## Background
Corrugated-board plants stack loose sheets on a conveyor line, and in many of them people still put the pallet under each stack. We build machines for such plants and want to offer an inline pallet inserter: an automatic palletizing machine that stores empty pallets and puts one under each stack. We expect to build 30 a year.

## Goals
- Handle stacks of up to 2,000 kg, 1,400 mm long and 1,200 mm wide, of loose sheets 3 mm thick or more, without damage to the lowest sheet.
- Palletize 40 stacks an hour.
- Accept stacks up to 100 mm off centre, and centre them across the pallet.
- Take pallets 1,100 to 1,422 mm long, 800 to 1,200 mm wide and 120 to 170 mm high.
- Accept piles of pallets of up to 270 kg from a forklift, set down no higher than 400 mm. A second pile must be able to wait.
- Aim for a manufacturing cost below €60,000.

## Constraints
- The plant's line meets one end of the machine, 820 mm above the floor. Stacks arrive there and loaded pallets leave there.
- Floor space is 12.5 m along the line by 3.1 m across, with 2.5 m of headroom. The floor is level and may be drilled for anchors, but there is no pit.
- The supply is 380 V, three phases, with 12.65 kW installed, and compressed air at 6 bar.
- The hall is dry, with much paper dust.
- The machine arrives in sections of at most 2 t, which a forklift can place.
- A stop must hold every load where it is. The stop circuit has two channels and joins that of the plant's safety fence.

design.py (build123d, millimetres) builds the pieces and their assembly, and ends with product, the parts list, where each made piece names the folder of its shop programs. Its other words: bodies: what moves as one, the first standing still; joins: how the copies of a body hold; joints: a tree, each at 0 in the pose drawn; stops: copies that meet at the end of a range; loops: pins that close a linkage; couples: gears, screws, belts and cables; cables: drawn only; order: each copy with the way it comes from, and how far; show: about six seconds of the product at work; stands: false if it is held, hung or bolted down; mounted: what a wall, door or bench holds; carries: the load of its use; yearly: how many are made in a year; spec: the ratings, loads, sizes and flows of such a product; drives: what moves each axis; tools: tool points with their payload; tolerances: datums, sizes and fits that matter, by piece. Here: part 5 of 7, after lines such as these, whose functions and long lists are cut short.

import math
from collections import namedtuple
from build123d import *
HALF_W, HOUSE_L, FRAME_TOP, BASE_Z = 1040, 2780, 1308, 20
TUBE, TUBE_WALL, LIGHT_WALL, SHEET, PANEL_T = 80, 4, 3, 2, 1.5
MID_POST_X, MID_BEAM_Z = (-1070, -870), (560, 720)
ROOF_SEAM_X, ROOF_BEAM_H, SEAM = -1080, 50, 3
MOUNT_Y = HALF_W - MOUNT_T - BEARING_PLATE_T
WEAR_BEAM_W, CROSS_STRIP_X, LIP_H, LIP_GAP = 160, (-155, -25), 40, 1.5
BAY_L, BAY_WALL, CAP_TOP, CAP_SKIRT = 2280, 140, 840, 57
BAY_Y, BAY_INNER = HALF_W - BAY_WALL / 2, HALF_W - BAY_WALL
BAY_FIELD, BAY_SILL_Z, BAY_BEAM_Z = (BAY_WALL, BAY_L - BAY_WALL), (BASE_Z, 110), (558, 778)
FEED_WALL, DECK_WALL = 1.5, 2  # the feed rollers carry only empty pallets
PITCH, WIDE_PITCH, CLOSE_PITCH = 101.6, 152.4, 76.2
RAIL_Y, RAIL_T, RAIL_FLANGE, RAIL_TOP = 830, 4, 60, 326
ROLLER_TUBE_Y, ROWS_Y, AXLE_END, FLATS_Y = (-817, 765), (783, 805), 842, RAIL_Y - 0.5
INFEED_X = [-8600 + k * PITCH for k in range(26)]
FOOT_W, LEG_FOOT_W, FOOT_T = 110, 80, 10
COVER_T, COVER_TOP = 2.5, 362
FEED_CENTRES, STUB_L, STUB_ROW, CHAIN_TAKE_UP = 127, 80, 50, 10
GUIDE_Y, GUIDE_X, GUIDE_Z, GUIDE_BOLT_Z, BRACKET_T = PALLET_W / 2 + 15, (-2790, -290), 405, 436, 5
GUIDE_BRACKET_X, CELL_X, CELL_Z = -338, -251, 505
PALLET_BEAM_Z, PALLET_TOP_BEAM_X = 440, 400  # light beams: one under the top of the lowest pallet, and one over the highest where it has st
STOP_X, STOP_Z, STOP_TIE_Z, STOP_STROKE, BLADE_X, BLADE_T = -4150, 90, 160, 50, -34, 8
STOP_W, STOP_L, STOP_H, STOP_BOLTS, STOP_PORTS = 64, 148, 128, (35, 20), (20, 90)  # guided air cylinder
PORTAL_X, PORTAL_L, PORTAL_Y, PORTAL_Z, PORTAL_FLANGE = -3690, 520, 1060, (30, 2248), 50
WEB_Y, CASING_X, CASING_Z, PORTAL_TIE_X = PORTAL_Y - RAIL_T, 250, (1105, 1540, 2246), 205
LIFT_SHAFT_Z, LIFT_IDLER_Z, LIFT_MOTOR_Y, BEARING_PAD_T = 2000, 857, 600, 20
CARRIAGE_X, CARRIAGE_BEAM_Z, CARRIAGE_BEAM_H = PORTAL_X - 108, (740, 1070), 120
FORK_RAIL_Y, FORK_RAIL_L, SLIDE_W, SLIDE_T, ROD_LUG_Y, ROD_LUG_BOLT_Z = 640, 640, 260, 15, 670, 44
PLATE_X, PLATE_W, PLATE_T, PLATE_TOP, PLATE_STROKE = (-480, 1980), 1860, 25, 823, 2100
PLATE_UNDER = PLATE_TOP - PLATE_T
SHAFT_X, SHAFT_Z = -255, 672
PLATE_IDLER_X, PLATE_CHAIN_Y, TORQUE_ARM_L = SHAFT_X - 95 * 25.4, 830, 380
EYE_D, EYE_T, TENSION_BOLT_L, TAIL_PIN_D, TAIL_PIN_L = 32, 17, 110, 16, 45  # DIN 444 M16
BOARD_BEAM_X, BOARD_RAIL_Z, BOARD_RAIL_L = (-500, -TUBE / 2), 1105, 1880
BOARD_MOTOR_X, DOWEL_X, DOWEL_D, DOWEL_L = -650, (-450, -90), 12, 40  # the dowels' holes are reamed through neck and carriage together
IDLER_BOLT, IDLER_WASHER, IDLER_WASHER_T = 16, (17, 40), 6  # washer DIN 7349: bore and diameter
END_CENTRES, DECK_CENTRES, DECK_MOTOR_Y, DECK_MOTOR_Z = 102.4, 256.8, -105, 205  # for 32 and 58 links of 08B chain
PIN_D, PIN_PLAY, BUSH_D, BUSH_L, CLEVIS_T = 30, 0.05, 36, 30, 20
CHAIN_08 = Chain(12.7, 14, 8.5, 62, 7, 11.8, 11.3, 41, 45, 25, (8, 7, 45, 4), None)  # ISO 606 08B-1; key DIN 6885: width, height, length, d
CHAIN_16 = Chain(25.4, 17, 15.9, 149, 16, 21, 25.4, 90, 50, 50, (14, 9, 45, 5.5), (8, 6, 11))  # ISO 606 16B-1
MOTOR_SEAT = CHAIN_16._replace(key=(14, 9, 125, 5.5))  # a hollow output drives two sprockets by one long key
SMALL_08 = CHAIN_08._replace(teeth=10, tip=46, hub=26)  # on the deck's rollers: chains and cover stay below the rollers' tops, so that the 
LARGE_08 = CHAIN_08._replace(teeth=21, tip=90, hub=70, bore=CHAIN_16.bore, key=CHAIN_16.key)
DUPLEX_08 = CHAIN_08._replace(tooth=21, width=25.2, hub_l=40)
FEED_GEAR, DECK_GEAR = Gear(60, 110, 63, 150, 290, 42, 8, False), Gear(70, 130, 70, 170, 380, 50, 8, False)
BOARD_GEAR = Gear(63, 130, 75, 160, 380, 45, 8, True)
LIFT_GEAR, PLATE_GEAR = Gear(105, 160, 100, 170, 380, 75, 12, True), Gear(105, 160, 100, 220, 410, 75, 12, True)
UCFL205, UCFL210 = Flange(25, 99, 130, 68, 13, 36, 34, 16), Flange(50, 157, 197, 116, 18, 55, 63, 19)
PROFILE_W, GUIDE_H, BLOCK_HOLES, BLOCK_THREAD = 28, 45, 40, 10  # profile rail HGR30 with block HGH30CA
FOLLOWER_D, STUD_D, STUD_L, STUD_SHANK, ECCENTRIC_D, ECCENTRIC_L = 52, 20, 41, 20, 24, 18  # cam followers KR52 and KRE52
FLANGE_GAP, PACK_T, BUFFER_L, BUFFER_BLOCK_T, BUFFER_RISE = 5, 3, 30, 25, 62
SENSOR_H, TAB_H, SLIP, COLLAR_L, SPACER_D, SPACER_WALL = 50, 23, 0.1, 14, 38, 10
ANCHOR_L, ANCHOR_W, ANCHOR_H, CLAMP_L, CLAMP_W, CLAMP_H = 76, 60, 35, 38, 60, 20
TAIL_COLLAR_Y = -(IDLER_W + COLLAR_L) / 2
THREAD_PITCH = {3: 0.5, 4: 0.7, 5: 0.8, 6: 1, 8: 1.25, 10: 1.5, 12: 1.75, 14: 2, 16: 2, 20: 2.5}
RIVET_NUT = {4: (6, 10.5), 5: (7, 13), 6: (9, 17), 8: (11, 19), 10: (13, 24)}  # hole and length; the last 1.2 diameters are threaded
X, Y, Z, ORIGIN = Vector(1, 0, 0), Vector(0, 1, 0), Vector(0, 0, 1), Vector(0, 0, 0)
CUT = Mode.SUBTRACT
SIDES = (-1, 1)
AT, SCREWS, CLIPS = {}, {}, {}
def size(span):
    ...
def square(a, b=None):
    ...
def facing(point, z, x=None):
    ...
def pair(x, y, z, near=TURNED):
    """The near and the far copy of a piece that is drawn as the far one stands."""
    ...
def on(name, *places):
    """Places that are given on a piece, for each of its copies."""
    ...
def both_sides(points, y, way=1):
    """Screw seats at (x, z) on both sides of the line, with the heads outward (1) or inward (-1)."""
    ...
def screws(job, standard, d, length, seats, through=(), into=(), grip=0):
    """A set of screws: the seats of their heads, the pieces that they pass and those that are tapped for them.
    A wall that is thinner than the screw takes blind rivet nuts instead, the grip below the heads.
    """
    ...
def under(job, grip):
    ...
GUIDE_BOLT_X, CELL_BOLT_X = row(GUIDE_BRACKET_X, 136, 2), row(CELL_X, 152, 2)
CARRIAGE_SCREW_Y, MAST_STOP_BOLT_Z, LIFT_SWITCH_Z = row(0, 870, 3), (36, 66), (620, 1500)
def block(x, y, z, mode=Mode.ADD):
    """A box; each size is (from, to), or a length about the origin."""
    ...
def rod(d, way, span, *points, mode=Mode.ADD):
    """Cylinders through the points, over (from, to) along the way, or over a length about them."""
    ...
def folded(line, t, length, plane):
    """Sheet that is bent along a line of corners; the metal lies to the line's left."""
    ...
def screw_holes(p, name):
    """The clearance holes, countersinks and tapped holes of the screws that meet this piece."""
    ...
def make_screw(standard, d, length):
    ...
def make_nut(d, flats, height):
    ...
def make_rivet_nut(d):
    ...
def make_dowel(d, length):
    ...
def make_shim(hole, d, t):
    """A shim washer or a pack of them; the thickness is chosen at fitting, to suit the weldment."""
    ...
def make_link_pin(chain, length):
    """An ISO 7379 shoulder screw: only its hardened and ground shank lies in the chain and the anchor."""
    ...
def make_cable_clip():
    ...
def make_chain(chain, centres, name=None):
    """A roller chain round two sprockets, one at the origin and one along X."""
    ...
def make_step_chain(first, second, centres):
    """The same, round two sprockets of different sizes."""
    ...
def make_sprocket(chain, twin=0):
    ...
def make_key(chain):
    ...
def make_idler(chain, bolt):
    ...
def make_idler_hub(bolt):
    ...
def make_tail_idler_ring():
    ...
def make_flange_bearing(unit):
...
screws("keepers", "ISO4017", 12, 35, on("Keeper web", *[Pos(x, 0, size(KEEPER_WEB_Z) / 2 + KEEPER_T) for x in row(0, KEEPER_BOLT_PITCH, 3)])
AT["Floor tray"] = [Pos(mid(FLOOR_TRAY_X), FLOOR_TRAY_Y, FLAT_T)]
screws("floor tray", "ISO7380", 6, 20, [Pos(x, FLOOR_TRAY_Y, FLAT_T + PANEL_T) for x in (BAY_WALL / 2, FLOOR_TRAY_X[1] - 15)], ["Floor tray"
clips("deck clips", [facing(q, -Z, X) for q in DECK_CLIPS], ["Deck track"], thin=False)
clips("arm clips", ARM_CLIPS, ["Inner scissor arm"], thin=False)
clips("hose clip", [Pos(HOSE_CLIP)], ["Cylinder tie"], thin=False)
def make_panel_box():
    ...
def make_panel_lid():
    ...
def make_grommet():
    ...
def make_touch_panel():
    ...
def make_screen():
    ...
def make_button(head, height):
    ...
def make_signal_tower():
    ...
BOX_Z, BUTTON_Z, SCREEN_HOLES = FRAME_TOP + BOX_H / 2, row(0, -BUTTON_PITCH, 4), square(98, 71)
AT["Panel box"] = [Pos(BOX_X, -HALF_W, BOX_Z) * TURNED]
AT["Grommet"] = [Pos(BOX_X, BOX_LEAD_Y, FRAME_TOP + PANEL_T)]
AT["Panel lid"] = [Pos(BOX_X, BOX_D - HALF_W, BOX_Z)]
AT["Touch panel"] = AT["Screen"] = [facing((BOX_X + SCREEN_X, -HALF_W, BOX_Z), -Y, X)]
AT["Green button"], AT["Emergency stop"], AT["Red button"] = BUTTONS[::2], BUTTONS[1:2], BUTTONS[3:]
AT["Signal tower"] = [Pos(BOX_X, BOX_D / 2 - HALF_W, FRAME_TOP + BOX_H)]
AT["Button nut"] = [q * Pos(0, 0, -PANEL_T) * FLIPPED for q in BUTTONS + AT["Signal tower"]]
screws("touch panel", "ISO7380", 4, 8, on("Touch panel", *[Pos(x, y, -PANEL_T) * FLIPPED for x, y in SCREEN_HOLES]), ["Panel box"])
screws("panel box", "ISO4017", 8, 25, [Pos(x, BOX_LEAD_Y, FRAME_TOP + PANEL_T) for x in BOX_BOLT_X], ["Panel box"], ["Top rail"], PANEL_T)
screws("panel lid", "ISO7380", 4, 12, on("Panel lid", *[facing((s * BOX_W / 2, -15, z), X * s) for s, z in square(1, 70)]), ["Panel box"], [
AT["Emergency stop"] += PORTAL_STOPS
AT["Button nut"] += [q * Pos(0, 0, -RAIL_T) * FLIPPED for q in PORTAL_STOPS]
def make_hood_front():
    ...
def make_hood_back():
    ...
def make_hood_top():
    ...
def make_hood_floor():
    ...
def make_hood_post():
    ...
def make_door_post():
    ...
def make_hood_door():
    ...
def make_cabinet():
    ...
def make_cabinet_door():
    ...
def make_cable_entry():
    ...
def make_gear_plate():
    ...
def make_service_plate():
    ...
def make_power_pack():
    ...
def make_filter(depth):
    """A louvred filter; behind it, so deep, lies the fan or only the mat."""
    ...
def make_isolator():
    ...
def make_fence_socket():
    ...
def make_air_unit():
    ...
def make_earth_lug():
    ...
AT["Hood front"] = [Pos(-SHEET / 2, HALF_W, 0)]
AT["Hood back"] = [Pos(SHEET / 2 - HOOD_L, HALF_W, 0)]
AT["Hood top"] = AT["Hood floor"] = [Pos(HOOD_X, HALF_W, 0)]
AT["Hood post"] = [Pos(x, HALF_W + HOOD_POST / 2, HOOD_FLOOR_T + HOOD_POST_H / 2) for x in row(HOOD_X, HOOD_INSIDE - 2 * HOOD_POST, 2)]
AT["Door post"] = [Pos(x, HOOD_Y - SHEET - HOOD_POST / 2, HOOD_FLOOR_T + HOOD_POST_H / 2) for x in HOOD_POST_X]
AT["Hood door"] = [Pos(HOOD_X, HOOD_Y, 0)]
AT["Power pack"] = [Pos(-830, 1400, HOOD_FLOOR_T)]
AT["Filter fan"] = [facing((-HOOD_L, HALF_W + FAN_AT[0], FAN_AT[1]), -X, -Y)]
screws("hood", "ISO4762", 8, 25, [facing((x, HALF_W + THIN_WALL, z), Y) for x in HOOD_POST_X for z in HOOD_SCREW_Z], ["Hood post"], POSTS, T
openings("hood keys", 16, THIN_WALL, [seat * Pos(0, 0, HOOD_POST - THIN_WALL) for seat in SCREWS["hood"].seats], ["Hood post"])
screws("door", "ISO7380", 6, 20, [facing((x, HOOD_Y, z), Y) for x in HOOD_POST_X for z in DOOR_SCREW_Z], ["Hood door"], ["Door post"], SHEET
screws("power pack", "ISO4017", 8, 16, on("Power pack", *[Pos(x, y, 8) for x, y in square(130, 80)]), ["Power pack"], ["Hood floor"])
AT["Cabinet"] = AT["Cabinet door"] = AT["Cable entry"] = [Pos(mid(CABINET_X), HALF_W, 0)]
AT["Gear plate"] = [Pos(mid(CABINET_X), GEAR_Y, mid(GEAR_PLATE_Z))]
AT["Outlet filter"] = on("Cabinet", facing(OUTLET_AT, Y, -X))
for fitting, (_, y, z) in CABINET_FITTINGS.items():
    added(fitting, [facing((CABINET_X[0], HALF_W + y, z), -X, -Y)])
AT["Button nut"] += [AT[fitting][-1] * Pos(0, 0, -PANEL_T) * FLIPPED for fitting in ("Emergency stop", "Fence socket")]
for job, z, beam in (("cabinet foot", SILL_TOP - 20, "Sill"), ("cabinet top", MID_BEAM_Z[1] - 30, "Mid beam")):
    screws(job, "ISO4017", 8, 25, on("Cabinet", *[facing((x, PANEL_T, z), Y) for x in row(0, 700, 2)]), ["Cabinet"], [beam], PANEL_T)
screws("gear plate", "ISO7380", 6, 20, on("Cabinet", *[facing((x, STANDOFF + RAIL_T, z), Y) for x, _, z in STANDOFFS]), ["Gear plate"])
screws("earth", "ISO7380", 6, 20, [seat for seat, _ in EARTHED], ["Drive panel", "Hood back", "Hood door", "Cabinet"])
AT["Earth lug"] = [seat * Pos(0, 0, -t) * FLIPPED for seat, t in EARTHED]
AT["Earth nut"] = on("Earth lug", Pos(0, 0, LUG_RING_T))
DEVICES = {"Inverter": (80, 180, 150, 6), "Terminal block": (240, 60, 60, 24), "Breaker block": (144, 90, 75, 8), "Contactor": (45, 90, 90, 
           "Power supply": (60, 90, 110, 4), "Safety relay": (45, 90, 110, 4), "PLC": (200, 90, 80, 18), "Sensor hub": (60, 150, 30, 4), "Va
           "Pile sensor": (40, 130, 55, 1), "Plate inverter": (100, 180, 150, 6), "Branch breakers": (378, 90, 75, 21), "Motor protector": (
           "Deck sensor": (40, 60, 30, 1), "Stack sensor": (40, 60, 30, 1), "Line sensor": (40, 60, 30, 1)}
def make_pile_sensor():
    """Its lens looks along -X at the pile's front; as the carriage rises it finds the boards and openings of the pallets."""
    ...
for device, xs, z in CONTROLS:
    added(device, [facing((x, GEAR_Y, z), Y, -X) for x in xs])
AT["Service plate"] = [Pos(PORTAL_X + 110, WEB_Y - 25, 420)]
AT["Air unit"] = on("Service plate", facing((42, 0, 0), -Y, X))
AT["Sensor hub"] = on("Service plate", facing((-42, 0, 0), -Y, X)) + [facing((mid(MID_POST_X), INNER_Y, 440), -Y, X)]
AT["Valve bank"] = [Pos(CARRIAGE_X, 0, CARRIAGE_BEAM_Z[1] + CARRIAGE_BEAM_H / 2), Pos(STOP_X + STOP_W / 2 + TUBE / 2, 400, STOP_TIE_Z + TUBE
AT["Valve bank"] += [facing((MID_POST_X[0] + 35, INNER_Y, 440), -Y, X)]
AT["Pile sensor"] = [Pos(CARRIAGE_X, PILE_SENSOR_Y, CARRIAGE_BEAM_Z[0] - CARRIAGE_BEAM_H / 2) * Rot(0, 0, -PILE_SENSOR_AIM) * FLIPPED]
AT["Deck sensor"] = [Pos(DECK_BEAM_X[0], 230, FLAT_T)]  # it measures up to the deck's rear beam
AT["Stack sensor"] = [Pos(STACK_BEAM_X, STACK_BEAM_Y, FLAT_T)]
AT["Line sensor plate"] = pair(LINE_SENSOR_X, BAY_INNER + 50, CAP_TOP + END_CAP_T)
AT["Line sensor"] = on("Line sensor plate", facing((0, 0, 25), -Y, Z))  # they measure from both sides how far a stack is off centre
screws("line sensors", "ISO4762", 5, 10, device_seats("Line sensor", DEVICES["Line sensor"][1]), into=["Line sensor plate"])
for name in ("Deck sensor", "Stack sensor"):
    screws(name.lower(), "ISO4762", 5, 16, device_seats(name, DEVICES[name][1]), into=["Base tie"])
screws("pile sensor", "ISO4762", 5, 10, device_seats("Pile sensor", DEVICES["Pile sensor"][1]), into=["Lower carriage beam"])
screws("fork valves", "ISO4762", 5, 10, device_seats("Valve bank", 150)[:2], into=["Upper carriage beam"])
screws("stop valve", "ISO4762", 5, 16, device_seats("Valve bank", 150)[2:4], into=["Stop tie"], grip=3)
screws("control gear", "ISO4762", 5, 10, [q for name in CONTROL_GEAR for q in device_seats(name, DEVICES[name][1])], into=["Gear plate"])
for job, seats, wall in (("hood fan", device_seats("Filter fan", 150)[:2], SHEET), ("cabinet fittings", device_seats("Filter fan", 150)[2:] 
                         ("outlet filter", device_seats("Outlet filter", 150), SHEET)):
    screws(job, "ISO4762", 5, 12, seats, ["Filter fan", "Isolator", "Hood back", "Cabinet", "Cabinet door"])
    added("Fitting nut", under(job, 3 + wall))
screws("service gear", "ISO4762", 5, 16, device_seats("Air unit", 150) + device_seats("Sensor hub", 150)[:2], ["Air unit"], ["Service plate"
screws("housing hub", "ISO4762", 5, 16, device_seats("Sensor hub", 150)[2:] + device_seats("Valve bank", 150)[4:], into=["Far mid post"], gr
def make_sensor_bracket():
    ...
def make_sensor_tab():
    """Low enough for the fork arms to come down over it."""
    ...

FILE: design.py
def make_photocell_bracket():
    with BuildPart() as p:
        folded([(96, 0), (40, 0), (40, -75), (-40, -75), (-40, 0), (-96, 0)], BRACKET_T, 40, Plane.XY)
        block(40, (-75 - BRACKET_T, -75), (PALLET_BEAM_Z - CELL_Z - 20, 0))
        rod(18, Y, (-90, 0), (0, 0, PALLET_BEAM_Z - CELL_Z), mode=CUT)
        screw_holes(p, "Photocell bracket")
    return p.part


BAY_CELL_Y = BAY_INNER + 30
# The foot of each bracket, the way that its sensor looks, and how far the sensor's face stands from that point
SWITCHES = [((PLATE_X[0] - PLATE_STROKE + 25, 990, MID_BEAM_Z[1]), Z, -Y, 73), ((-WEAR_BEAM_W, PLATE_SENSOR_Y, PLATE_UNDER - 52), -X, Z, 49),
            *[((BOARD_BEAM_X[0] - TUBE / 2, s * 900, 1070), -X, Z, 75) for s in SIDES],
            *[((CARRIAGE_X + 140, WEB_Y, z), -Y, -X, 50) for z in LIFT_SWITCH_Z]]
PHOTOCELLS = [((PORTAL_X, RAIL_Y - 30, COVER_TOP), Z, -Y, 45), ((300, BAY_CELL_Y, BAY_SILL_Z[1]), Z, -Y, 60), ((BAY_WALL, BAY_CELL_Y, PALLET_BEAM_Z), X, -Y, 60)]
PILE_CELL_X = (STOP_X + BLADE_X - 40, INFEED_X[-1] - 100)  # a pile stands at the blade, or waits at the infeed's end
AT["Sensor bracket"] = [facing(foot, up, way) for foot, up, way, _ in SWITCHES + PHOTOCELLS]
AT["Sensor tab"] = [facing((x, RAIL_Y - 30, COVER_TOP), Z, -Y) for x in PILE_CELL_X] + [facing((PALLET_TOP_BEAM_X, BAY_CELL_Y, BAY_BEAM_Z[0]), -Z, -Y)]
AT["Photocell bracket"] = pair(CELL_X, MOUNT_Y, CELL_Z)
for sensor, mounts in (("End switch", SWITCHES), ("Photocell", PHOTOCELLS)):
    AT[sensor] = [facing(Vector(foot) + up * SENSOR_H + way * reach, way) for foot, up, way, reach in mounts]
AT["Photocell"] += on("Photocell bracket", facing((0, -115, PALLET_BEAM_Z - CELL_Z), -Y)) + on("Sensor tab", facing((45, 0, TAB_H), X))
AT["Sensor nut"] = on("Sensor bracket", facing((28, 0, SENSOR_H), X)) + on("Photocell bracket", facing((0, -75 - BRACKET_T, PALLET_BEAM_Z - CELL_Z), -Y))
AT["Sensor nut"] += on("Sensor tab", facing((28, 0, TAB_H), X, Y))  # each locks the gap that is set
screws("photocell brackets", "ISO4017", 12, 40, both_sides([(x, CELL_Z) for x in CELL_BOLT_X], HALF_W), (*MOUNTS, "Photocell bracket"))
AT["Bracket nut"] = [q for job in ("front guide brackets", "photocell brackets") for q in under(job, HALF_W - MOUNT_Y + BRACKET_T)]


def copies(name, piece):
    return [place * piece for place in AT[name]]


if __name__ == "__main__":
    assembly = Compound(children=[
        *copies("Feed roller tube", make_feed_roller_tube()),  # Feed roller tube
        *copies("Deck roller tube", make_deck_roller_tube()),  # Deck roller tube
        *copies("Roller axle", make_roller_axle()),  # Roller axle
        *copies("Roller cap", make_roller_cap(FEED_WALL)),  # Roller cap
        *copies("Deck roller cap", make_roller_cap(DECK_WALL)),  # Deck roller cap
        *copies("Roller head", make_roller_head(FEED_WALL, CHAIN_08)),  # Roller head
        *copies("Deck roller head", make_roller_head(DECK_WALL, SMALL_08)),  # Deck roller head
        *copies("Infeed rail", make_infeed_rail()),  # Infeed rail
        *copies("Station rail", make_station_rail()),  # Station rail
        *copies("Near tunnel rail", make_near_tunnel_rail()),  # Near tunnel rail
        *copies("Far tunnel rail", make_far_tunnel_rail()),  # Far tunnel rail
        *copies("Splice plate", make_splice_plate()),  # Splice plate
        *copies("Leg", make_leg()),  # Leg
        *copies("Leg plate", make_leg_plate()),  # Leg plate
        *copies("Leg tie", make_leg_tie()),  # Leg tie

        *copies("Station bearer", make_station_bearer()),  # Station bearer
        *copies("Foot lug", make_foot_lug()),  # Foot lug
        *copies("Levelling foot", make_levelling_foot(FOOT_W)),  # Levelling foot
        *copies("Leg foot", make_levelling_foot(LEG_FOOT_W)),  # Leg foot
        *copies("Foot nut", make_nut(16, 24, 14.8)),  # Foot nut
        *copies("Infeed chain cover", make_infeed_chain_cover()),  # Infeed chain cover
        *copies("Station chain cover", make_station_chain_cover()),  # Station chain cover
        *copies("Tunnel chain cover", make_tunnel_chain_cover()),  # Tunnel chain cover
        *copies("Deck chain cover", make_deck_chain_cover()),  # Deck chain cover
        *copies("Rivet nut M6", make_rivet_nut(6)),  # Rivet nut M6
        *copies("Feed motor", make_gear_motor(FEED_GEAR)),  # Feed motor
        *copies("Feed motor shaft", make_stub_output(FEED_GEAR)),  # Feed motor shaft
        *copies("Feed motor plate", make_feed_motor_plate()),  # Feed motor plate
        *copies("Rail tie", make_rail_tie()),  # Rail tie
        *copies("Twin sprocket", make_sprocket(CHAIN_08, size(ROWS_Y))),  # Twin sprocket
        *copies("Feed chain", make_chain(CHAIN_08, FEED_CENTRES)),  # Feed chain
        *copies("Chain loop", make_chain(CHAIN_08, PITCH)),  # Chain loop
        *copies("Long chain loop", make_chain(CHAIN_08, WIDE_PITCH)),  # Long chain loop
        *copies("Deck chain loop", make_chain(SMALL_08, PITCH)),  # Deck chain loop
        *copies("Short chain loop", make_chain(SMALL_08, CLOSE_PITCH)),  # Short chain loop
        *copies("Stop tie", make_stop_tie()),  # Stop tie
        *copies("Stop cylinder", make_stop_cylinder()),  # Stop cylinder
        *copies("Stop piston", make_stop_piston()),  # Stop piston
        *copies("Stop blade", make_stop_blade()),  # Stop blade
        *copies("Rivet nut M8", make_rivet_nut(8)),  # Rivet nut M8
        *copies("Pallet guide", make_pallet_guide()),  # Pallet guide
        *copies("Guide arm", make_guide_arm()),  # Guide arm
        *copies("Front guide bracket", make_front_guide_bracket()),  # Front guide bracket
        *copies("Rear guide bracket", make_rear_guide_bracket()),  # Rear guide bracket
        *copies("Cable tray", make_cable_tray()),  # Cable tray
        *copies("Floor tray", make_floor_tray()),  # Floor tray
        *copies("Cable clip", make_cable_clip()),  # Cable clip
        *copies("Portal side", make_portal_side()),  # Portal side
        *copies("Far portal side", make_far_portal_side()),  # Far portal side
        *copies("Portal tie", make_portal_tie()),  # Portal tie
        *copies("Portal head", make_portal_head()),  # Portal head
        *copies("Casing rail", make_casing_rail()),  # Casing rail
        *copies("Upper casing", make_upper_casing()),  # Upper casing
        *copies("Lower casing", make_lower_casing()),  # Lower casing
        *copies("Portal lid", make_portal_lid()),  # Portal lid
        *copies("Guard post", make_guard_post()),  # Guard post
        *copies("Guard slope", make_guard_slope()),  # Guard slope
        *copies("Guard top", make_guard_top()),  # Guard top
        *copies("Guard rail", make_guard_rail()),  # Guard rail
        *copies("Mast", make_mast()),  # Mast
        *copies("Mast stop", make_mast_stop()),  # Mast stop
        *copies("Bearing pad", make_bearing_pad()),  # Bearing pad
        *copies("Lift motor plate", make_lift_motor_plate()),  # Lift motor plate
        *copies("Motor plate tab", make_motor_plate_tab()),  # Motor plate tab
        *copies("Lift shaft", make_lift_shaft()),  # Lift shaft
        *copies("Lift motor", make_gear_motor(LIFT_GEAR)),  # Lift motor
        *copies("Lift motor sleeve", make_hollow_output(LIFT_GEAR, CHAIN_16)),  # Lift motor sleeve
        *copies("Lift chain", make_chain(CHAIN_16, LIFT_SHAFT_Z - LIFT_IDLER_Z, "Lift chain")),  # Lift chain
        *copies("Lower carriage beam", make_lower_carriage_beam()),  # Lower carriage beam
        *copies("Upper carriage beam", make_upper_carriage_beam()),  # Upper carriage beam
        *copies("Carriage cheek", make_carriage_cheek()),  # Carriage cheek
        *copies("Mast roller", make_track_roller(5)),  # Mast roller
        *copies("Mast roller shim", make_shim(25, 35, PACK_T)),  # Mast roller shim
        *copies("Mast roller nut", make_nut(20, 30, 10)),  # Mast roller nut
        *copies("Carriage sheet", make_carriage_sheet()),  # Carriage sheet
        *copies("Cylinder web", make_cylinder_web()),  # Cylinder web
        *copies("Fork cylinder", make_fork_cylinder()),  # Fork cylinder
        *copies("Fork piston", make_fork_piston()),  # Fork piston
        *copies("Rod lug", make_rod_lug()),  # Rod lug
        *copies("Lug foot", make_lug_foot()),  # Lug foot
        *copies("Rod nut", make_nut(16, 24, 8)),  # Rod nut
        *copies("Fork rail", make_profile_rail(FORK_RAIL_L, FORK_RAIL_HOLES)),  # Fork rail
        *copies("Fork rail pad", make_fork_rail_pad()),  # Fork rail pad
        *copies("Fork block", make_guide_block()),  # Fork block
        *copies("Near arm slide", make_near_arm_slide()),  # Near arm slide
        *copies("Far arm slide", make_far_arm_slide()),  # Far arm slide
        *copies("Fork arm", make_fork_arm()),  # Fork arm
        *copies("Arm cap", make_arm_cap()),  # Arm cap
        *copies("Arm gusset", make_arm_gusset()),  # Arm gusset
        *copies("Fork", make_fork()),  # Fork
        *copies("Upright saddle", make_upright_saddle()),  # Upright saddle
        *copies("Upright", make_upright()),  # Upright
        *copies("Upright flare", make_upright_flare()),  # Upright flare
        *copies("Upright cap", make_upright_cap()),  # Upright cap
        *copies("Foot pad", make_foot_pad()),  # Foot pad
        *copies("Rear post", make_rear_post()),  # Rear post
        *copies("Far rear post", make_far_rear_post()),  # Far rear post
        *copies("Mid post", make_mid_post()),  # Mid post
        *copies("Far mid post", make_far_mid_post()),  # Far mid post
        *copies("Front post", make_front_post()),  # Front post
        *copies("Far front post", make_far_front_post()),  # Far front post
        *copies("Sill", make_sill()),  # Sill
        *copies("Top rail", make_top_rail()),  # Top rail
        *copies("Mid beam", make_mid_beam()),  # Mid beam
        *copies("Roof beam", make_roof_beam()),  # Roof beam
        *copies("Tunnel bearer", make_tunnel_bearer()),  # Tunnel bearer
        *copies("Front bearer", make_front_bearer()),  # Front bearer
        *copies("Bearer flange", make_bearer_flange()),  # Bearer flange
        *copies("Wear beam", make_wear_beam()),  # Wear beam
        *copies("Pallet shoe", make_pallet_shoe()),  # Pallet shoe
        *copies("Face beam", make_face_beam()),  # Face beam
        *copies("Rail beam", make_rail_beam()),  # Rail beam
        *copies("Side bearer", make_side_bearer()),  # Side bearer
        *copies("Mounting panel", make_mounting_panel()),  # Mounting panel
        *copies("Drive panel", make_drive_panel()),  # Drive panel
        *copies("Bearing plate", make_bearing_plate()),  # Bearing plate
        *copies("Window grommet", make_window_grommet()),  # Window grommet
        *copies("Panel nut", make_nut(16, 24, 14.8)),  # Panel nut
        *copies("Lower panel", make_lower_panel()),  # Lower panel
        *copies("Upper panel", make_upper_panel()),  # Upper panel
        *copies("Front panel", make_front_panel()),  # Front panel
        *copies("Bay panel", make_bay_panel()),  # Bay panel
        *copies("Far lower panel", make_far_lower_panel()),  # Far lower panel
        *copies("Far upper panel", make_far_upper_panel()),  # Far upper panel
        *copies("Hatch", make_hatch()),  # Hatch
        *copies("Panel shim", make_shim(6.3, 18, SEAM)),  # Panel shim
        *copies("Rear roof", make_rear_roof()),  # Rear roof
        *copies("Front roof", make_front_roof()),  # Front roof
        *copies("Rear sheet", make_rear_sheet()),  # Rear sheet
        *copies("Eye bolt", make_eye_bolt()),  # Eye bolt
        *copies("Eye pad", make_eye_pad()),  # Eye pad
        *copies("Stripping face", make_stripping_face()),  # Stripping face
        *copies("Stripping lip", make_stripping_lip()),  # Stripping lip
        *copies("Cross wear strip", make_cross_wear_strip()),  # Cross wear strip
        *copies("Post pad", make_post_pad()),  # Post pad
        *copies("Bay post", make_bay_post()),  # Bay post
        *copies("End post", make_end_post()),  # End post
        *copies("Far end post", make_far_end_post()),  # Far end post
        *copies("Bay sill", make_bay_sill()),  # Bay sill
        *copies("Bay beam", make_bay_beam()),  # Bay beam
        *copies("Rating plate", make_rating_plate()),  # Rating plate
        *copies("Bay tie", make_bay_tie()),  # Bay tie
        *copies("Cap rail", make_cap_rail()),  # Cap rail
        *copies("Rail plug", make_rail_plug()),  # Rail plug
        *copies("Slideway", make_slideway()),  # Slideway
        *copies("Wear strip", make_wear_strip()),  # Wear strip
        *copies("Rail cap", make_rail_cap()),  # Rail cap
        *copies("End cap", make_end_cap()),  # End cap
        *copies("Far end cap", make_far_end_cap()),  # Far end cap
        *copies("Line sensor plate", make_line_sensor_plate()),  # Line sensor plate
        *copies("End foot", make_end_foot()),  # End foot
        *copies("Wall stiffener", make_wall_stiffener()),  # Wall stiffener
        *copies("Stiffener tab", make_stiffener_tab()),  # Stiffener tab
        *copies("Rivet nut M10", make_rivet_nut(10)),  # Rivet nut M10
        *copies("Crush sleeve", make_crush_sleeve()),  # Crush sleeve
        *copies("Plate", make_plate()),  # Plate
        *copies("Plate nose", make_plate_nose()),  # Plate nose
        *copies("Drawbar", make_drawbar()),  # Drawbar
        *copies("Drawbar cheek", make_drawbar_cheek()),  # Drawbar cheek
        *copies("Track roller", make_track_roller(5)),  # Track roller
        *copies("Track roller shim", make_shim(25, 35, PACK_T)),  # Track roller shim
        *copies("Track roller nut", make_nut(20, 30, 10)),  # Track roller nut
        *copies("Track", make_track()),  # Track
        *copies("Track block", make_track_block()),  # Track block
        *copies("Plate shaft", make_plate_shaft()),  # Plate shaft
        *copies("Plate motor", make_gear_motor(PLATE_GEAR)),  # Plate motor
        *copies("Plate motor sleeve", make_hollow_output(PLATE_GEAR, CHAIN_16)),  # Plate motor sleeve
        *copies("Torque arm", make_torque_arm()),  # Torque arm
        *copies("Plate chain", make_chain(CHAIN_16, SHAFT_X - PLATE_IDLER_X, "Plate chain")),  # Plate chain
        *copies("Bearing nut", make_nut(16, 24, 14.8)),  # Bearing nut
        *copies("Tail axle", make_tail_axle()),  # Tail axle
        *copies("Tail idler", make_idler(CHAIN_16, CHAIN_16.bore)),  # Tail idler
        *copies("Tail idler ring", make_tail_idler_ring()),  # Tail idler ring
        *copies("Tail block", make_tail_block()),  # Tail block
        *copies("Tail guide", make_tail_guide()),  # Tail guide
        *copies("Tension bolt", make_tension_bolt()),  # Tension bolt
        *copies("Tail pin", make_dowel(TAIL_PIN_D, TAIL_PIN_L)),  # Tail pin
        *copies("Tail nut", make_nut(16, 24, 14.8)),  # Tail nut
        *copies("Take up plate", make_take_up_plate()),  # Take up plate
        *copies("Take up pad", make_take_up_pad()),  # Take up pad
        *copies("Boss", make_boss()),  # Boss
        *copies("Large idler", make_idler(CHAIN_16, 20)),  # Large idler
        *copies("Large idler hub", make_idler_hub(20)),  # Large idler hub
        *copies("Large sprocket", make_sprocket(CHAIN_16)),  # Large sprocket
        *copies("Large key", make_key(CHAIN_16)),  # Large key
        *copies("Motor key", make_key(MOTOR_SEAT)),  # Motor key
        *copies("Large bearing", make_flange_bearing(UCFL210)),  # Large bearing
        *copies("Large bearing ring", make_bearing_ring(UCFL210)),  # Large bearing ring
        *copies("Chain anchor", make_chain_anchor()),  # Chain anchor
        *copies("Anchor packer", make_anchor_packer()),  # Anchor packer
        *copies("Plate link pin", make_link_pin(CHAIN_16, ANCHOR_W)),  # Plate link pin
        *copies("Plate link pin nut", make_nut(6, 10, 7)),  # Plate link pin nut
        *copies("Lift link pin", make_link_pin(CHAIN_16, ANCHOR_W)),  # Lift link pin
        *copies("Lift link pin nut", make_nut(6, 10, 7)),  # Lift link pin nut
        *copies("Buffer", make_buffer()),  # Buffer
        *copies("Buffer block", make_buffer_block()),  # Buffer block
        *copies("Board rail", make_profile_rail(BOARD_RAIL_L, BOARD_RAIL_HOLES)),  # Board rail
        *copies("Board rail pad", make_board_rail_pad()),  # Board rail pad
        *copies("Board block", make_guide_block()),  # Board block
        *copies("Board carriage", make_board_carriage()),  # Board carriage
        *copies("Board neck", make_board_neck()),  # Board neck
        *copies("Dowel", make_dowel(DOWEL_D, DOWEL_L)),  # Dowel
        *copies("Board root", make_board_root()),  # Board root
        *copies("Board tube", make_board_tube()),  # Board tube
        *copies("Board end", make_board_end()),  # Board end
        *copies("Board skin", make_board_skin()),  # Board skin
        *copies("Far board skin", make_far_board_skin()),  # Far board skin
        *copies("Chain clamp", make_chain_clamp()),  # Chain clamp
        *copies("Board chain link", make_connecting_link()),  # Board chain link
        *copies("Idler bracket", make_idler_bracket()),  # Idler bracket
        *copies("Idler cheek", make_idler_cheek()),  # Idler cheek
        *copies("Idler spacer", make_idler_spacer()),  # Idler spacer
        *copies("Idler washer", make_shim(*IDLER_WASHER, IDLER_WASHER_T)),  # Idler washer
        *copies("Small idler", make_idler(DUPLEX_08, IDLER_BOLT)),  # Small idler
        *copies("Small idler hub", make_idler_hub(IDLER_BOLT)),  # Small idler hub
        *copies("Board bearing plate", make_board_bearing_plate()),  # Board bearing plate
        *copies("Board motor plate", make_board_motor_plate()),  # Board motor plate
        *copies("Board shaft", make_board_shaft()),  # Board shaft
        *copies("Board motor", make_gear_motor(BOARD_GEAR)),  # Board motor
        *copies("Board motor sleeve", make_hollow_output(BOARD_GEAR, CHAIN_08)),  # Board motor sleeve
        *copies("Board chain", make_board_chain()),  # Board chain
        *copies("Board sprocket", make_sprocket(DUPLEX_08)),  # Board sprocket
        *copies("Idler nut", make_nut(IDLER_BOLT, 24, 14.8)),  # Idler nut
        *copies("Deck side", make_deck_side()),  # Deck side
        *copies("Far deck side", make_far_deck_side()),  # Far deck side
        *copies("Deck beam", make_deck_beam()),  # Deck beam
        *copies("Deck end beam", make_deck_end_beam()),  # Deck end beam
        *copies("Deck lug", make_deck_lug()),  # Deck lug
        *copies("Bearing insert", make_bearing_insert()),  # Bearing insert
        *copies("Insert ring", make_bearing_ring(UCFL210)),  # Insert ring
        *copies("Countershaft", make_countershaft()),  # Countershaft
        *copies("Counter sprocket", make_sprocket(LARGE_08)),  # Counter sprocket
        *copies("Gate", make_gate()),  # Gate
        *copies("Gate angle", make_gate_angle()),  # Gate angle
        *copies("Deck motor", make_gear_motor(DECK_GEAR)),  # Deck motor
        *copies("Deck motor shaft", make_stub_output(DECK_GEAR)),  # Deck motor shaft
        *copies("Deck motor plate", make_deck_motor_plate()),  # Deck motor plate
        *copies("Deck motor chain", make_step_chain(CHAIN_08, LARGE_08, DECK_CENTRES)),  # Deck motor chain
        *copies("Deck end chain", make_step_chain(LARGE_08, SMALL_08, END_CENTRES)),  # Deck end chain
        *copies("Small sprocket", make_sprocket(CHAIN_08)),  # Small sprocket
        *copies("Small key", make_key(CHAIN_08)),  # Small key
        *copies("Small bearing", make_flange_bearing(UCFL205)),  # Small bearing
        *copies("Small bearing ring", make_bearing_ring(UCFL205)),  # Small bearing ring
        *copies("Base rail", make_base_rail()),  # Base rail
        *copies("Base rib", make_base_rib()),  # Base rib
        *copies("Base tie", make_base_tie()),  # Base tie
        *copies("Cylinder tie", make_cylinder_tie()),  # Cylinder tie
        *copies("Base lug", make_base_lug()),  # Base lug
        *copies("Roller pad", make_roller_pad()),  # Roller pad
        *copies("Keeper web", make_keeper_web()),  # Keeper web
        *copies("Roller keeper", make_roller_keeper()),  # Roller keeper
        *copies("Deck rest", make_deck_rest()),  # Deck rest
        *copies("Front deck rest", make_front_deck_rest()),  # Front deck rest
        *copies("Deck track", make_deck_track()),  # Deck track
        *copies("Track rib", make_track_rib()),  # Track rib
        *copies("Pivot stay", make_pivot_stay()),  # Pivot stay
        *copies("Inner scissor arm", make_inner_scissor_arm()),  # Inner scissor arm
        *copies("Outer scissor arm", make_outer_scissor_arm()),  # Outer scissor arm
        *copies("Scissor yoke", make_scissor_yoke()),  # Scissor yoke
        *copies("Scissor tie", make_scissor_tie()),  # Scissor tie
        *copies("Ram lug", make_ram_lug()),  # Ram lug
        *copies("Bush", make_bush()),  # Bush
        *copies("Scissor roller", make_track_roller(0)),  # Scissor roller
        *copies("Scissor roller nut", make_nut(20, 30, 10)),  # Scissor roller nut
        *copies("Pivot boss", make_pivot_boss()),  # Pivot boss
        *copies("Shoulder pin", make_shoulder_pin()),  # Shoulder pin
        *copies("Clevis pin", make_clevis_pin()),  # Clevis pin
        *copies("Shim", make_shim(PIN_D, 42, SHIM_T)),  # Shim
        *copies("Pivot shim", make_shim(PIN_D, 42, THRUST_T)),  # Pivot shim
        *copies("Clevis shim", make_shim(PIN_D, 42, THRUST_T)),  # Clevis shim
        *copies("Circlip", make_circlip()),  # Circlip
        *copies("Lift cylinder", make_lift_cylinder()),  # Lift cylinder
        *copies("Lift ram", make_lift_ram()),  # Lift ram
        *copies("Panel box", make_panel_box()),  # Panel box
        *copies("Grommet", make_grommet()),  # Grommet
        *copies("Panel lid", make_panel_lid()),  # Panel lid
        *copies("Touch panel", make_touch_panel()),  # Touch panel
        *copies("Screen", make_screen()),  # Screen
        *copies("Green button", make_button(30, 14)),  # Green button
        *copies("Emergency stop", make_button(40, 30)),  # Emergency stop
        *copies("Red button", make_button(30, 14)),  # Red button
        *copies("Signal tower", make_signal_tower()),  # Signal tower
        *copies("Button nut", make_nut(22, 28, 6)),  # Button nut
        *copies("Rivet nut M4", make_rivet_nut(4)),  # Rivet nut M4
        *copies("Hood front", make_hood_front()),  # Hood front
        *copies("Hood back", make_hood_back()),  # Hood back
        *copies("Hood top", make_hood_top()),  # Hood top
        *copies("Hood floor", make_hood_floor()),  # Hood floor
        *copies("Hood post", make_hood_post()),  # Hood post
        *copies("Door post", make_door_post()),  # Door post
        *copies("Hood door", make_hood_door()),  # Hood door
        *copies("Cabinet", make_cabinet()),  # Cabinet
        *copies("Cabinet door", make_cabinet_door()),  # Cabinet door
        *copies("Cable entry", make_cable_entry()),  # Cable entry
        *copies("Fence socket", make_fence_socket()),  # Fence socket
        *copies("Gear plate", make_gear_plate()),  # Gear plate
        *copies("Power pack", make_power_pack()),  # Power pack
        *copies("Filter fan", make_filter(40)),  # Filter fan
        *copies("Outlet filter", make_filter(12)),  # Outlet filter
        *copies("Isolator", make_isolator()),  # Isolator
        *copies("Earth lug", make_earth_lug()),  # Earth lug
        *copies("Earth nut", make_nut(6, 10, 5.2)),  # Earth nut
        *copies("Inverter", make_device(*DEVICES["Inverter"])),  # Inverter
        *copies("Plate inverter", make_device(*DEVICES["Plate inverter"])),  # Plate inverter
        *copies("Terminal block", make_device(*DEVICES["Terminal block"])),  # Terminal block
        *copies("Breaker block", make_device(*DEVICES["Breaker block"])),  # Breaker block
        *copies("Branch breakers", make_device(*DEVICES["Branch breakers"])),  # Branch breakers
        *copies("Motor protector", make_device(*DEVICES["Motor protector"])),  # Motor protector
        *copies("Contactor", make_device(*DEVICES["Contactor"])),  # Contactor
        *copies("Safety relay", make_device(*DEVICES["Safety relay"])),  # Safety relay
        *copies("Power supply", make_device(*DEVICES["Power supply"])),  # Power supply
        *copies("PLC", make_device(*DEVICES["PLC"])),  # PLC
        *copies("Service plate", make_service_plate()),  # Service plate
        *copies("Air unit", make_air_unit()),  # Air unit
        *copies("Sensor hub", make_device(*DEVICES["Sensor hub"])),  # Sensor hub
        *copies("Valve bank", make_device(*DEVICES["Valve bank"])),  # Valve bank
        *copies("Pile sensor", make_pile_sensor()),  # Pile sensor
        *copies("Deck sensor", make_device(*DEVICES["Deck sensor"])),  # Deck sensor
        *copies("Stack sensor", make_device(*DEVICES["Stack sensor"])),  # Stack sensor
        *copies("Line sensor", make_device(*DEVICES["Line sensor"])),  # Line sensor
        *copies("Rivet nut M5", make_rivet_nut(5)),  # Rivet nut M5
        *copies("Fitting nut", make_nut(5, 8, 4.7)),  # Fitting nut
        *copies("Sensor bracket", make_sensor_bracket()),  # Sensor bracket
        *copies("Photocell bracket", make_photocell_bracket()),  # Photocell bracket
        *copies("End switch", make_sensor()),  # End switch
        *copies("Photocell", make_sensor()),  # Photocell
        *copies("Sensor nut", make_nut(18, 24, 4)),  # Sensor nut
        *copies("Sensor tab", make_sensor_tab()),  # Sensor tab
        *copies("Bracket nut", make_nut(12, 18, 10.8)),  # Bracket nut
        *copies("Bolt M10x100", make_screw("ISO4017", 10, 100)),  # Bolt M10x100
        *copies("Bolt M10x110", make_screw("ISO4017", 10, 110)),  # Bolt M10x110
        *copies("Bolt M10x16", make_screw("ISO4017", 10, 16)),  # Bolt M10x16
        *copies("Bolt M10x35", make_screw("ISO4017", 10, 35)),  # Bolt M10x35
        *copies("Bolt M12x25", make_screw("ISO4017", 12, 25)),  # Bolt M12x25
        *copies("Bolt M12x30", make_screw("ISO4017", 12, 30)),  # Bolt M12x30
        *copies("Bolt M12x35", make_screw("ISO4017", 12, 35)),  # Bolt M12x35
        *copies("Bolt M12x40", make_screw("ISO4017", 12, 40)),  # Bolt M12x40
        *copies("Bolt M14x30", make_screw("ISO4017", 14, 30)),  # Bolt M14x30
        *copies("Bolt M16x35", make_screw("ISO4017", 16, 35)),  # Bolt M16x35
        *copies("Bolt M16x40", make_screw("ISO4017", 16, 40)),  # Bolt M16x40
        *copies("Bolt M16x60", make_screw("ISO4017", 16, 60)),  # Bolt M16x60
        *copies("Bolt M16x110", make_screw("ISO4017", 16, 110)),  # Bolt M16x110
        *copies("Bolt M20x50", make_screw("ISO4017", 20, 50)),  # Bolt M20x50
        *copies("Bolt M8x16", make_screw("ISO4017", 8, 16)),  # Bolt M8x16
        *copies("Bolt M8x20", make_screw("ISO4017", 8, 20)),  # Bolt M8x20
        *copies("Bolt M8x25", make_screw("ISO4017", 8, 25)),  # Bolt M8x25
        *copies("Bolt M8x40", make_screw("ISO4017", 8, 40)),  # Bolt M8x40
        *copies("Bolt M8x90", make_screw("ISO4017", 8, 90)),  # Bolt M8x90
        *copies("Button screw M4x12", make_screw("ISO7380", 4, 12)),  # Button screw M4x12
        *copies("Button screw M4x8", make_screw("ISO7380", 4, 8)),  # Button screw M4x8
        *copies("Button screw M6x10", make_screw("ISO7380", 6, 10)),  # Button screw M6x10
        *copies("Button screw M6x20", make_screw("ISO7380", 6, 20)),  # Button screw M6x20
        *copies("Cap screw M5x10", make_screw("ISO4762", 5, 10)),  # Cap screw M5x10
        *copies("Cap screw M5x12", make_screw("ISO4762", 5, 12)),  # Cap screw M5x12
        *copies("Cap screw M5x16", make_screw("ISO4762", 5, 16)),  # Cap screw M5x16
        *copies("Cap screw M8x25", make_screw("ISO4762", 8, 25)),  # Cap screw M8x25
        *copies("Cap screw M8x30", make_screw("ISO4762", 8, 30)),  # Cap screw M8x30
        *copies("Cap screw M8x40", make_screw("ISO4762", 8, 40)),  # Cap screw M8x40
        *copies("Cap screw M8x50", make_screw("ISO4762", 8, 50)),  # Cap screw M8x50
        *copies("Set screw M6x20", make_screw("ISO4026", 6, 20)),  # Set screw M6x20
        *copies("Set screw M6x8", make_screw("ISO4026", 6, 8)),  # Set screw M6x8
        *copies("Sunk screw M10x25", make_screw("ISO10642", 10, 25)),  # Sunk screw M10x25
        *copies("Sunk screw M10x70", make_screw("ISO10642", 10, 70)),  # Sunk screw M10x70
        *copies("Sunk screw M6x16", make_screw("ISO10642", 6, 16)),  # Sunk screw M6x16
        *copies("Sunk screw M6x25", make_screw("ISO10642", 6, 25)),  # Sunk screw M6x25
        *copies("Sunk screw M8x20", make_screw("ISO10642", 8, 20)),  # Sunk screw M8x20
        *copies("Sunk screw M8x30", make_screw("ISO10642", 8, 30)),  # Sunk screw M8x30
        *copies("Sunk screw M8x35", make_screw("ISO10642", 8, 35)),  # Sunk screw M8x35
    ])


# ---------------------------------------------------------------- Materials and bought parts

def listed(text):
    return [name.strip() for name in text.split(",")]

def each(names):
    """The copies of the pieces named; a name with its number is that copy alone."""
    return [copy for name in listed(names) for copy in ([f"{name}-{k + 1}" for k in range(len(AT[name]))] if name in AT else [name])]


def place_of(copy):
    name, _, number = copy.rpartition("-")
    return AT[name][int(number) - 1]


def screwed(jobs):
    return [copy for job in listed(jobs) for copy in SCREWS[job].copies + SCREWS[job].nuts + CLIPS.get(job, [])]


def made(names, material, finish):
    return {name: {"folder": name.lower().replace(" ", "_"), "material": material, "finish": finish} for name in listed(names)}


def bought(names, what, finish, grams, threads=(), material="steel"):
    return {name: {"bought": what, "finish": finish, "material": material, "grams": grams, "threads": list(threads)} for name in listed(names)}


def thread(d, way, span, *points, male=False, pitch=None):
    return [{"male": male, "d": d, "pitch": pitch or THREAD_PITCH[d], "from": Vector(q) + way * span[0], "to": Vector(q) + way * span[1]} for q in points or [ORIGIN]]


def gear_motor(case, output, gear, what, grams, chain=None):
    threads = thread(6, -Z, (0.35 * gear.half, chain.bore / 2), (0, collar_y(gear), 0)) if chain else ()
    holes = [t for s in SIDES for t in thread(gear.screw, Y * s, (gear.width / 2, gear.width / 2 - 24), *[(x, 0, z) for x, z in square(gear.holes)])]
    return bought(case, what, "#9aa3a8 paint", grams, holes) | bought(output, what, "steel", grams / 25, threads)


def sprocket(name, chain, what, grams):
    return bought(name, what, "blackened steel", grams, thread(6, X, (chain.hub / 2, chain.bore / 2), (0, chain.hub_l - chain.tooth / 2 - 9, 0)))


def link_pin(names, chain, length, grams):
    d, thread_d, thread_l = chain.pin
    return bought(names, f"shoulder screw ISO 7379 {d} x {length}, grade 12.9", BLACK, grams, thread(thread_d, -Z, (length, length + thread_l), male=True))


GREY, HOOD_GREY, DARK, YELLOW, ZINC, BLACK = "#c6c2b7 paint", "#b3b8ba paint", "#57524b paint", "#e0c40c paint", "zinc steel", "blackened steel"
S235, S355, DC01 = "mild steel S235", "structural steel S355", "steel DC01"
NUTS = {5: "Fitting nut", 6: "Earth nut", 12: "Bracket nut", 16: "Foot nut, Bearing nut, Panel nut, Tail nut, Idler nut"}
BUTTON_THREAD, STUD_THREAD = thread(22, Z, (0, -12), male=True, pitch=1.5), thread(STUD_D, -Z, (STUD_SHANK, STUD_L), male=True, pitch=1.5)
FOOT_THREAD = thread(16, Z, (FOOT_T + 18, 100), male=True)
ENCLOSURE = "steel enclosure IP54 800 x 1000 x 270 with hinged, key-locked door"

PIECES = {
    **made("""Infeed rail, Station rail, Near tunnel rail, Far tunnel rail, Splice plate, Leg, Leg plate, Leg tie, Station bearer, Foot lug, Rail tie,
           Feed motor plate, Stop tie, Pallet guide, Front guide bracket, Rear guide bracket, Portal side, Far portal side, Portal tie, Portal head,
           Casing rail, Guard post, Guard slope, Guard top, Guard rail, Bearing pad, Lift motor plate, Motor plate tab,
           Lower carriage beam, Upper carriage beam, Carriage cheek, Cylinder web, Rod lug, Near arm slide, Far arm slide, Fork arm, Arm cap, Arm gusset, Fork, Upright,
           Upright flare, Upright cap, Foot pad, Rear post, Far rear post, Mid post, Far mid post, Front post, Far front post, Sill, Top rail, Mid beam,
           Roof beam, Tunnel bearer, Front bearer, Bearer flange, Wear beam, Face beam, Rail beam, Side bearer, Mounting panel, Drive panel,
           Bearing plate, Stripping face, Post pad, Bay post, End post, Far end post, Bay sill, Bay beam, Bay tie, Cap rail, Rail plug, Slideway,
           Wall stiffener, Stiffener tab, Drawbar, Drawbar cheek, Track block, Torque arm, Take up plate, Take up pad, Tail block,
           Board end, Board carriage, Board bearing plate, Board motor plate, Deck side, Deck beam, Deck lug, Deck motor plate, Base rail, Base tie,
           Base rib, Pivot stay, Deck rest, Service plate, Crush sleeve, Eye pad, Sensor bracket, Sensor tab, Guide arm, Lug foot, Fork rail pad,
           Board rail pad, Tail guide, Pallet shoe, Keeper web, Far deck side, Deck end beam, Front deck rest, Idler cheek, Track rib""", S235, GREY),
    **made("Mast, Mast stop, Upright saddle, Buffer block, Boss, Pivot boss, Board neck, Board root, Board tube, Base lug, Cylinder tie, Deck track, Gate", S355, GREY),
    **made("Roller pad, Roller keeper", "wear steel 450 HB", GREY),
    **made("Inner scissor arm, Outer scissor arm, Scissor yoke, Scissor tie, Ram lug", S355, DARK),
    **made("""Infeed chain cover, Station chain cover, Tunnel chain cover, Deck chain cover, Upper casing, Lower casing, Portal lid, Carriage sheet,
           Lower panel, Upper panel, Far lower panel, Far upper panel, Hatch, Front panel, Bay panel, Rating plate, Rear roof, Front roof, Rear sheet, Panel box, Panel lid""", DC01, GREY),
    **made("Hood front, Hood back, Hood top, Hood door", DC01, HOOD_GREY),
    **made("Hood floor, Hood post, Door post", S235, HOOD_GREY),
    **made("Cable tray, Floor tray", "galvanised steel DX51D", ZINC),
    **made("Deck roller tube, Chain anchor, Anchor packer, Chain clamp, Idler spacer, Photocell bracket, Gear plate, Gate angle", S235, ZINC),
    **made("Stop blade", S355, ZINC),
    **made("Feed roller tube", S235, "#b0b9da zinc steel"),
    **made("End foot", S235, "#b9a878 zinc steel"),
    **made("Plate, Plate nose", "aluminium 6061-T6", YELLOW),
    **made("Idler bracket", S355, YELLOW),
    **made("Rail cap, End cap, Far end cap, Line sensor plate, Board skin, Far board skin", "stainless steel 304", "stainless steel"),
    **made("Lift shaft, Plate shaft, Tail axle", "steel C45", "steel"),
    **made("Countershaft", "steel C45", DARK),
    **made("Roller axle, Track", S355, "steel"),
    **made("Clevis pin, Shoulder pin, Board shaft", "alloy steel 42CrMo4", BLACK),
    **made("Wear strip, Cross wear strip, Stripping lip", "HDPE", "black plastic"),
    **{s.copies[0].rpartition("-")[0]: {"bought": f"{s.standard} M{s.d}x{s.length}", "finish": ZINC} for s in SCREWS.values() if s.copies},
    **{name: {"bought": f"ISO4032 M{d}"} for d, names in NUTS.items() for name in listed(names)},
    "Rod nut": {"bought": "ISO4035 M16x1.5"}, "Dowel": {"bought": f"ISO2338 {DOWEL_D}x{DOWEL_L}"}, "Tail pin": {"bought": f"ISO2338 {TAIL_PIN_D}x{TAIL_PIN_L}"},
    **{f"{name} roller nut": {"bought": "ISO4035 M20x1.5"} for name in ("Mast", "Track", "Scissor")},
    **{f"{name} link pin nut": {"bought": f"ISO7040 M{CHAIN_16.pin[1]}"} for name in ("Plate", "Lift")},
    **link_pin("Plate link pin, Lift link pin", CHAIN_16, ANCHOR_W, 31),
    **{f"Rivet nut M{d}": {"bought": f"knurled blind rivet nut M{d}", "finish": ZINC, "material": "steel", "threads": thread(d, Z, (1.2 * d - length, -length))}
       for d, (_, length) in RIVET_NUT.items()},
    **gear_motor("Feed motor", "Feed motor shaft", FEED_GEAR, "worm gear motor 380 V 0.75 kW 20:1, 70 rpm", 17000),
    **gear_motor("Deck motor", "Deck motor shaft", DECK_GEAR, "helical worm gear motor with brake 380 V 1.5 kW 23:1, 61 rpm", 32000),
    **gear_motor("Lift motor", "Lift motor sleeve", LIFT_GEAR, "hollow shaft worm gear motor with brake and encoder 380 V 1.5 kW 100:1, 14 rpm", 50000, CHAIN_16),
    **gear_motor("Plate motor", "Plate motor sleeve", PLATE_GEAR, "hollow shaft helical worm gear motor with brake and encoder 380 V 4 kW 35:1, 41 rpm", 78000, CHAIN_16),
    **gear_motor("Board motor", "Board motor sleeve", BOARD_GEAR, "hollow shaft worm gear motor with brake and encoder 380 V 1.1 kW 40:1, 35 rpm", 27000, CHAIN_08),
    **bought("Roller cap", "conveyor roller end cap with sealed 6202 ball bearing, for 60 x 1.5 tube", "black plastic", 110, material="PA6"),
    **bought("Deck roller cap", "conveyor roller end cap with sealed 6202 ball bearing, for 60 x 2 tube", "black plastic", 110, material="PA6"),
    **bought("Deck roller head", "conveyor roller head with double sprocket 08B 10 teeth and sealed 6202 ball bearings", BLACK, 620),
    **bought("Roller head", "conveyor roller head with double sprocket 08B 14 teeth and sealed 6202 ball bearings", BLACK, 750),
    **bought("Chain loop", "roller chain 08B-1, 30 links", BLACK, 260),
    **bought("Deck chain loop", "roller chain 08B-1, 26 links", BLACK, 225),
    **bought("Short chain loop", "roller chain 08B-1, 22 links", BLACK, 190),
    **bought("Long chain loop", "roller chain 08B-1, 38 links", BLACK, 330),
    **bought("Feed chain", "roller chain 08B-1, 34 links", BLACK, 300),
    **bought("Deck end chain", "roller chain 08B-1, 32 links", BLACK, 280),
    **bought("Deck motor chain", "roller chain 08B-1, 58 links", BLACK, 505),
    **bought("Board chain", "duplex roller chain 08B-2, 293 links", BLACK, 5030),
    **bought("Board chain link", "connecting link with spring clip for duplex roller chain 08B-2", BLACK, 15),
    **bought("Lift chain", "roller chain 16B-1, 105 links", BLACK, 7300),
    **bought("Plate chain", "roller chain 16B-1, 205 links", BLACK, 14300),
    **sprocket("Twin sprocket", CHAIN_08, "double sprocket 08B-1 14 teeth, bore 25 with keyway", 530),
    **sprocket("Small sprocket", CHAIN_08, "sprocket 08B-1 14 teeth, bore 25 with keyway", 350),
    **sprocket("Counter sprocket", LARGE_08, "sprocket 08B-1 21 teeth, bore 50 with keyway", 740),
    **sprocket("Board sprocket", DUPLEX_08, "duplex sprocket 08B-2 14 teeth, bore 25 with keyway", 400),
    **sprocket("Large sprocket", CHAIN_16, "sprocket 16B-1 17 teeth, bore 50 with keyway", 2700),
    **bought("Large idler", "idler sprocket 16B-1 17 teeth with ball bearing, bore 20", BLACK, 1700),
    **bought("Large idler hub", "idler sprocket 16B-1 17 teeth with ball bearing, bore 20", "steel", 90),
    **bought("Tail idler", "idler sprocket 16B-1 17 teeth on a sealed ball bearing insert, bore 50", BLACK, 1700),
    **bought("Tail idler ring", "idler sprocket 16B-1 17 teeth on a sealed ball bearing insert, bore 50", "steel", 310, thread(6, Z, (CHAIN_16.bore / 2 + 6, CHAIN_16.bore / 2), (0, TAIL_COLLAR_Y, 0))),
    **bought("Small idler", "idler sprocket 08B-2 14 teeth with sealed needle bearing, bore 16", BLACK, 270),
    **bought("Small idler hub", "idler sprocket 08B-2 14 teeth with sealed needle bearing, bore 16", "steel", 75),
    **bought("Idler washer", "heavy washer DIN 7349 17 x 40 x 6", ZINC, 48),
    **bought("Large key", "parallel key DIN 6885 A 14x9x45", "steel", 42),
    **bought("Motor key", "parallel key DIN 6885 A 14x9x125", "steel", 120),
    **bought("Small key", "parallel key DIN 6885 A 8x7x45", "steel", 19),
    **bought("Large bearing", "sealed flange ball bearing unit UCFL210", "#35506e paint", 1900),
    **bought("Large bearing ring", "sealed flange ball bearing unit UCFL210", "steel", 400, thread(6, Z, (UCFL210.ring / 2, UCFL210.bore / 2), (0, UCFL210.high - 6, 0))),
    **bought("Bearing insert", "sealed ball bearing insert SER210 with snap ring", BLACK, 420),
    **bought("Insert ring", "sealed ball bearing insert SER210 with snap ring", BLACK, 400, thread(6, Z, (UCFL210.ring / 2, UCFL210.bore / 2), (0, UCFL210.high - 6, 0))),
    **bought("Small bearing", "sealed flange ball bearing unit UCFL205", "dark grey paint", 520),
    **bought("Small bearing ring", "sealed flange ball bearing unit UCFL205", "steel", 100, thread(6, Z, (UCFL205.ring / 2, UCFL205.bore / 2), (0, UCFL205.high - 6, 0))),
    **bought("Mast roller, Track roller", "flanged cam follower KRE52, sealed needle bearing, eccentric stud M20x1.5", "steel", 530, STUD_THREAD),
    **bought("Scissor roller", "cam follower KR52, sealed needle bearing, stud M20x1.5", "steel", 460, STUD_THREAD),
    **bought("Mast roller shim, Track roller shim", "shim washers DIN 988 25 x 35, pack of 0 to 6 mm", "steel", 11),
    **bought("Pivot shim, Clevis shim", "shim washers DIN 988 30 x 42, pack of 0 to 6 mm", "steel", 15),
    **bought("Panel shim", "shim washers 6.4 x 18, pack of 0 to 6 mm", ZINC, 5),
    **bought("Tension bolt", f"eye bolt DIN 444 LB M16x{TENSION_BOLT_L}, grade 8.8", ZINC, 220, thread(16, -X, (EYE_D, TENSION_BOLT_L), male=True)),
    **bought("Cable clip", "rubber-lined cable clip DIN 3016, 15 mm", ZINC, 10),
    **bought("Fork rail", f"profile rail HGR30 x {FORK_RAIL_L}", "steel", 2860),
    **bought("Board rail", "profile rail HGR30 x 1880", "steel", 8400),
    **bought("Fork block, Board block", "sealed linear ball guide block HGH30CA", "steel", 880, thread(8, Z, (GUIDE_H, GUIDE_H - BLOCK_THREAD), *square(BLOCK_HOLES / 2))),
    **bought("Fork cylinder", "pneumatic cylinder ISO 15552 63 x 200 with reed switches and spring-applied rod lock for 1.4 kN, 6 bar", "aluminium", 3600, thread(8, Y, (0, -18), *[(x, 0, z) for x, z in AIR_HOLES]), "aluminium"),
    **bought("Fork piston", "pneumatic cylinder ISO 15552 63 x 200 with reed switches and spring-applied rod lock for 1.4 kN, 6 bar", "chrome", 1115, thread(16, Y, (ROD_OUT, ROD_OUT + 32), male=True, pitch=1.5)),
    **bought("Stop cylinder", "guided pneumatic cylinder 50 x 50, 6 bar", "aluminium", 2400, material="aluminium"),
    **bought("Stop piston", "guided pneumatic cylinder 50 x 50, 6 bar", "chrome", 1700, thread(8, Z, (STOP_H, 112), *STOP_HOLES)),
    **bought("Lift cylinder", "hydraulic cylinder 70/40, 160 bar, with wiper and hose-burst valve", "black paint", 6500),
    **bought("Lift ram", "hydraulic cylinder 70/40, 160 bar, with wiper and hose-burst valve", "chrome", 4000),
    **bought("Power pack", "hydraulic power pack 380 V 2.2 kW, 8 l/min, 160 bar, with holding and lowering valves and pressure switch", "#35506e paint", 42000),
    **bought("Bush", "self-lubricating bronze bush 30 x 36 x 30", "bronze", 80, material="bronze"),
    **bought("Shim", "shim washer DIN 988 30 x 42 x 1", "steel", 5),
    "Circlip": {"bought": "circlip DIN 471 30 x 1.5", "material": "spring steel", "finish": BLACK, "grams": 3, "flexible": True},
    **bought("Buffer", "rubber buffer 40 x 30 with M8 stud", "black rubber", 60, thread(8, Z, (0, -14), male=True), "rubber"),
    **bought("Grommet", "rubber sleeve grommet 24 x 88", "black rubber", 16, material="rubber"),
    **bought("Window grommet", "oval rubber grommet 280 x 90", "black rubber", 50, material="rubber"),
    **bought("Earth lug", "earth ring terminal M6, 6 mm2", "nickel", 3, material="copper"),
    **bought("Sensor nut", "lock nut M18x1", "nickel", 8, thread(18, Z, (0, 4), pitch=1), "brass"),
    **bought("Levelling foot", f"levelling foot M16 on a square anchor plate {FOOT_W} x {FOOT_W}", ZINC, 1140, FOOT_THREAD),
    **bought("Leg foot", f"levelling foot M16 on a square anchor plate {LEG_FOOT_W} x {LEG_FOOT_W}", ZINC, 690, FOOT_THREAD),
    **bought("Eye bolt", "eye bolt DIN 580 M10", ZINC, 110, thread(10, Z, (0, -17), male=True)),  # they hold the roof; the housing is lifted by its sills
    **bought("Touch panel", "touch panel 8 inch 24 V 8 W", "black plastic", 750, thread(4, Z, (0, 7.5), *SCREEN_HOLES), "aluminium"),
    **bought("Screen", "touch panel 8 inch 24 V 8 W", "#cfdde6 plastic", 60, material="glass"),
    **bought("Green button", "push button 22 mm, green, 24 V", "#17a868 plastic", 40, BUTTON_THREAD, "PA6"),
    **bought("Red button", "push button 22 mm, red, 24 V", "#cc2030 plastic", 40, BUTTON_THREAD, "PA6"),
    **bought("Emergency stop", "emergency stop button 22 mm, two channels, 24 V", "#d81e28 plastic", 70, BUTTON_THREAD, "PA6"),
    **bought("Signal tower", "LED signal tower 24 V 3 W", "#ecebf2 plastic", 300, BUTTON_THREAD, "PC"),
    **bought("Button nut", "lock nut M22x1.5", ZINC, 12, thread(22, Z, (0, 6), pitch=1.5)),
    **bought("End switch", "inductive proximity sensor M18x1, 24 V, range 8 mm", "nickel", 60, thread(18, Z, (0, -50), male=True, pitch=1), "brass"),
    **bought("Photocell", "photoelectric sensor M18x1, 24 V", "nickel", 60, thread(18, Z, (0, -50), male=True, pitch=1), "brass"),
    **bought("Pile sensor", "optical distance sensor 24 V", "black plastic", 250, material="ABS"),
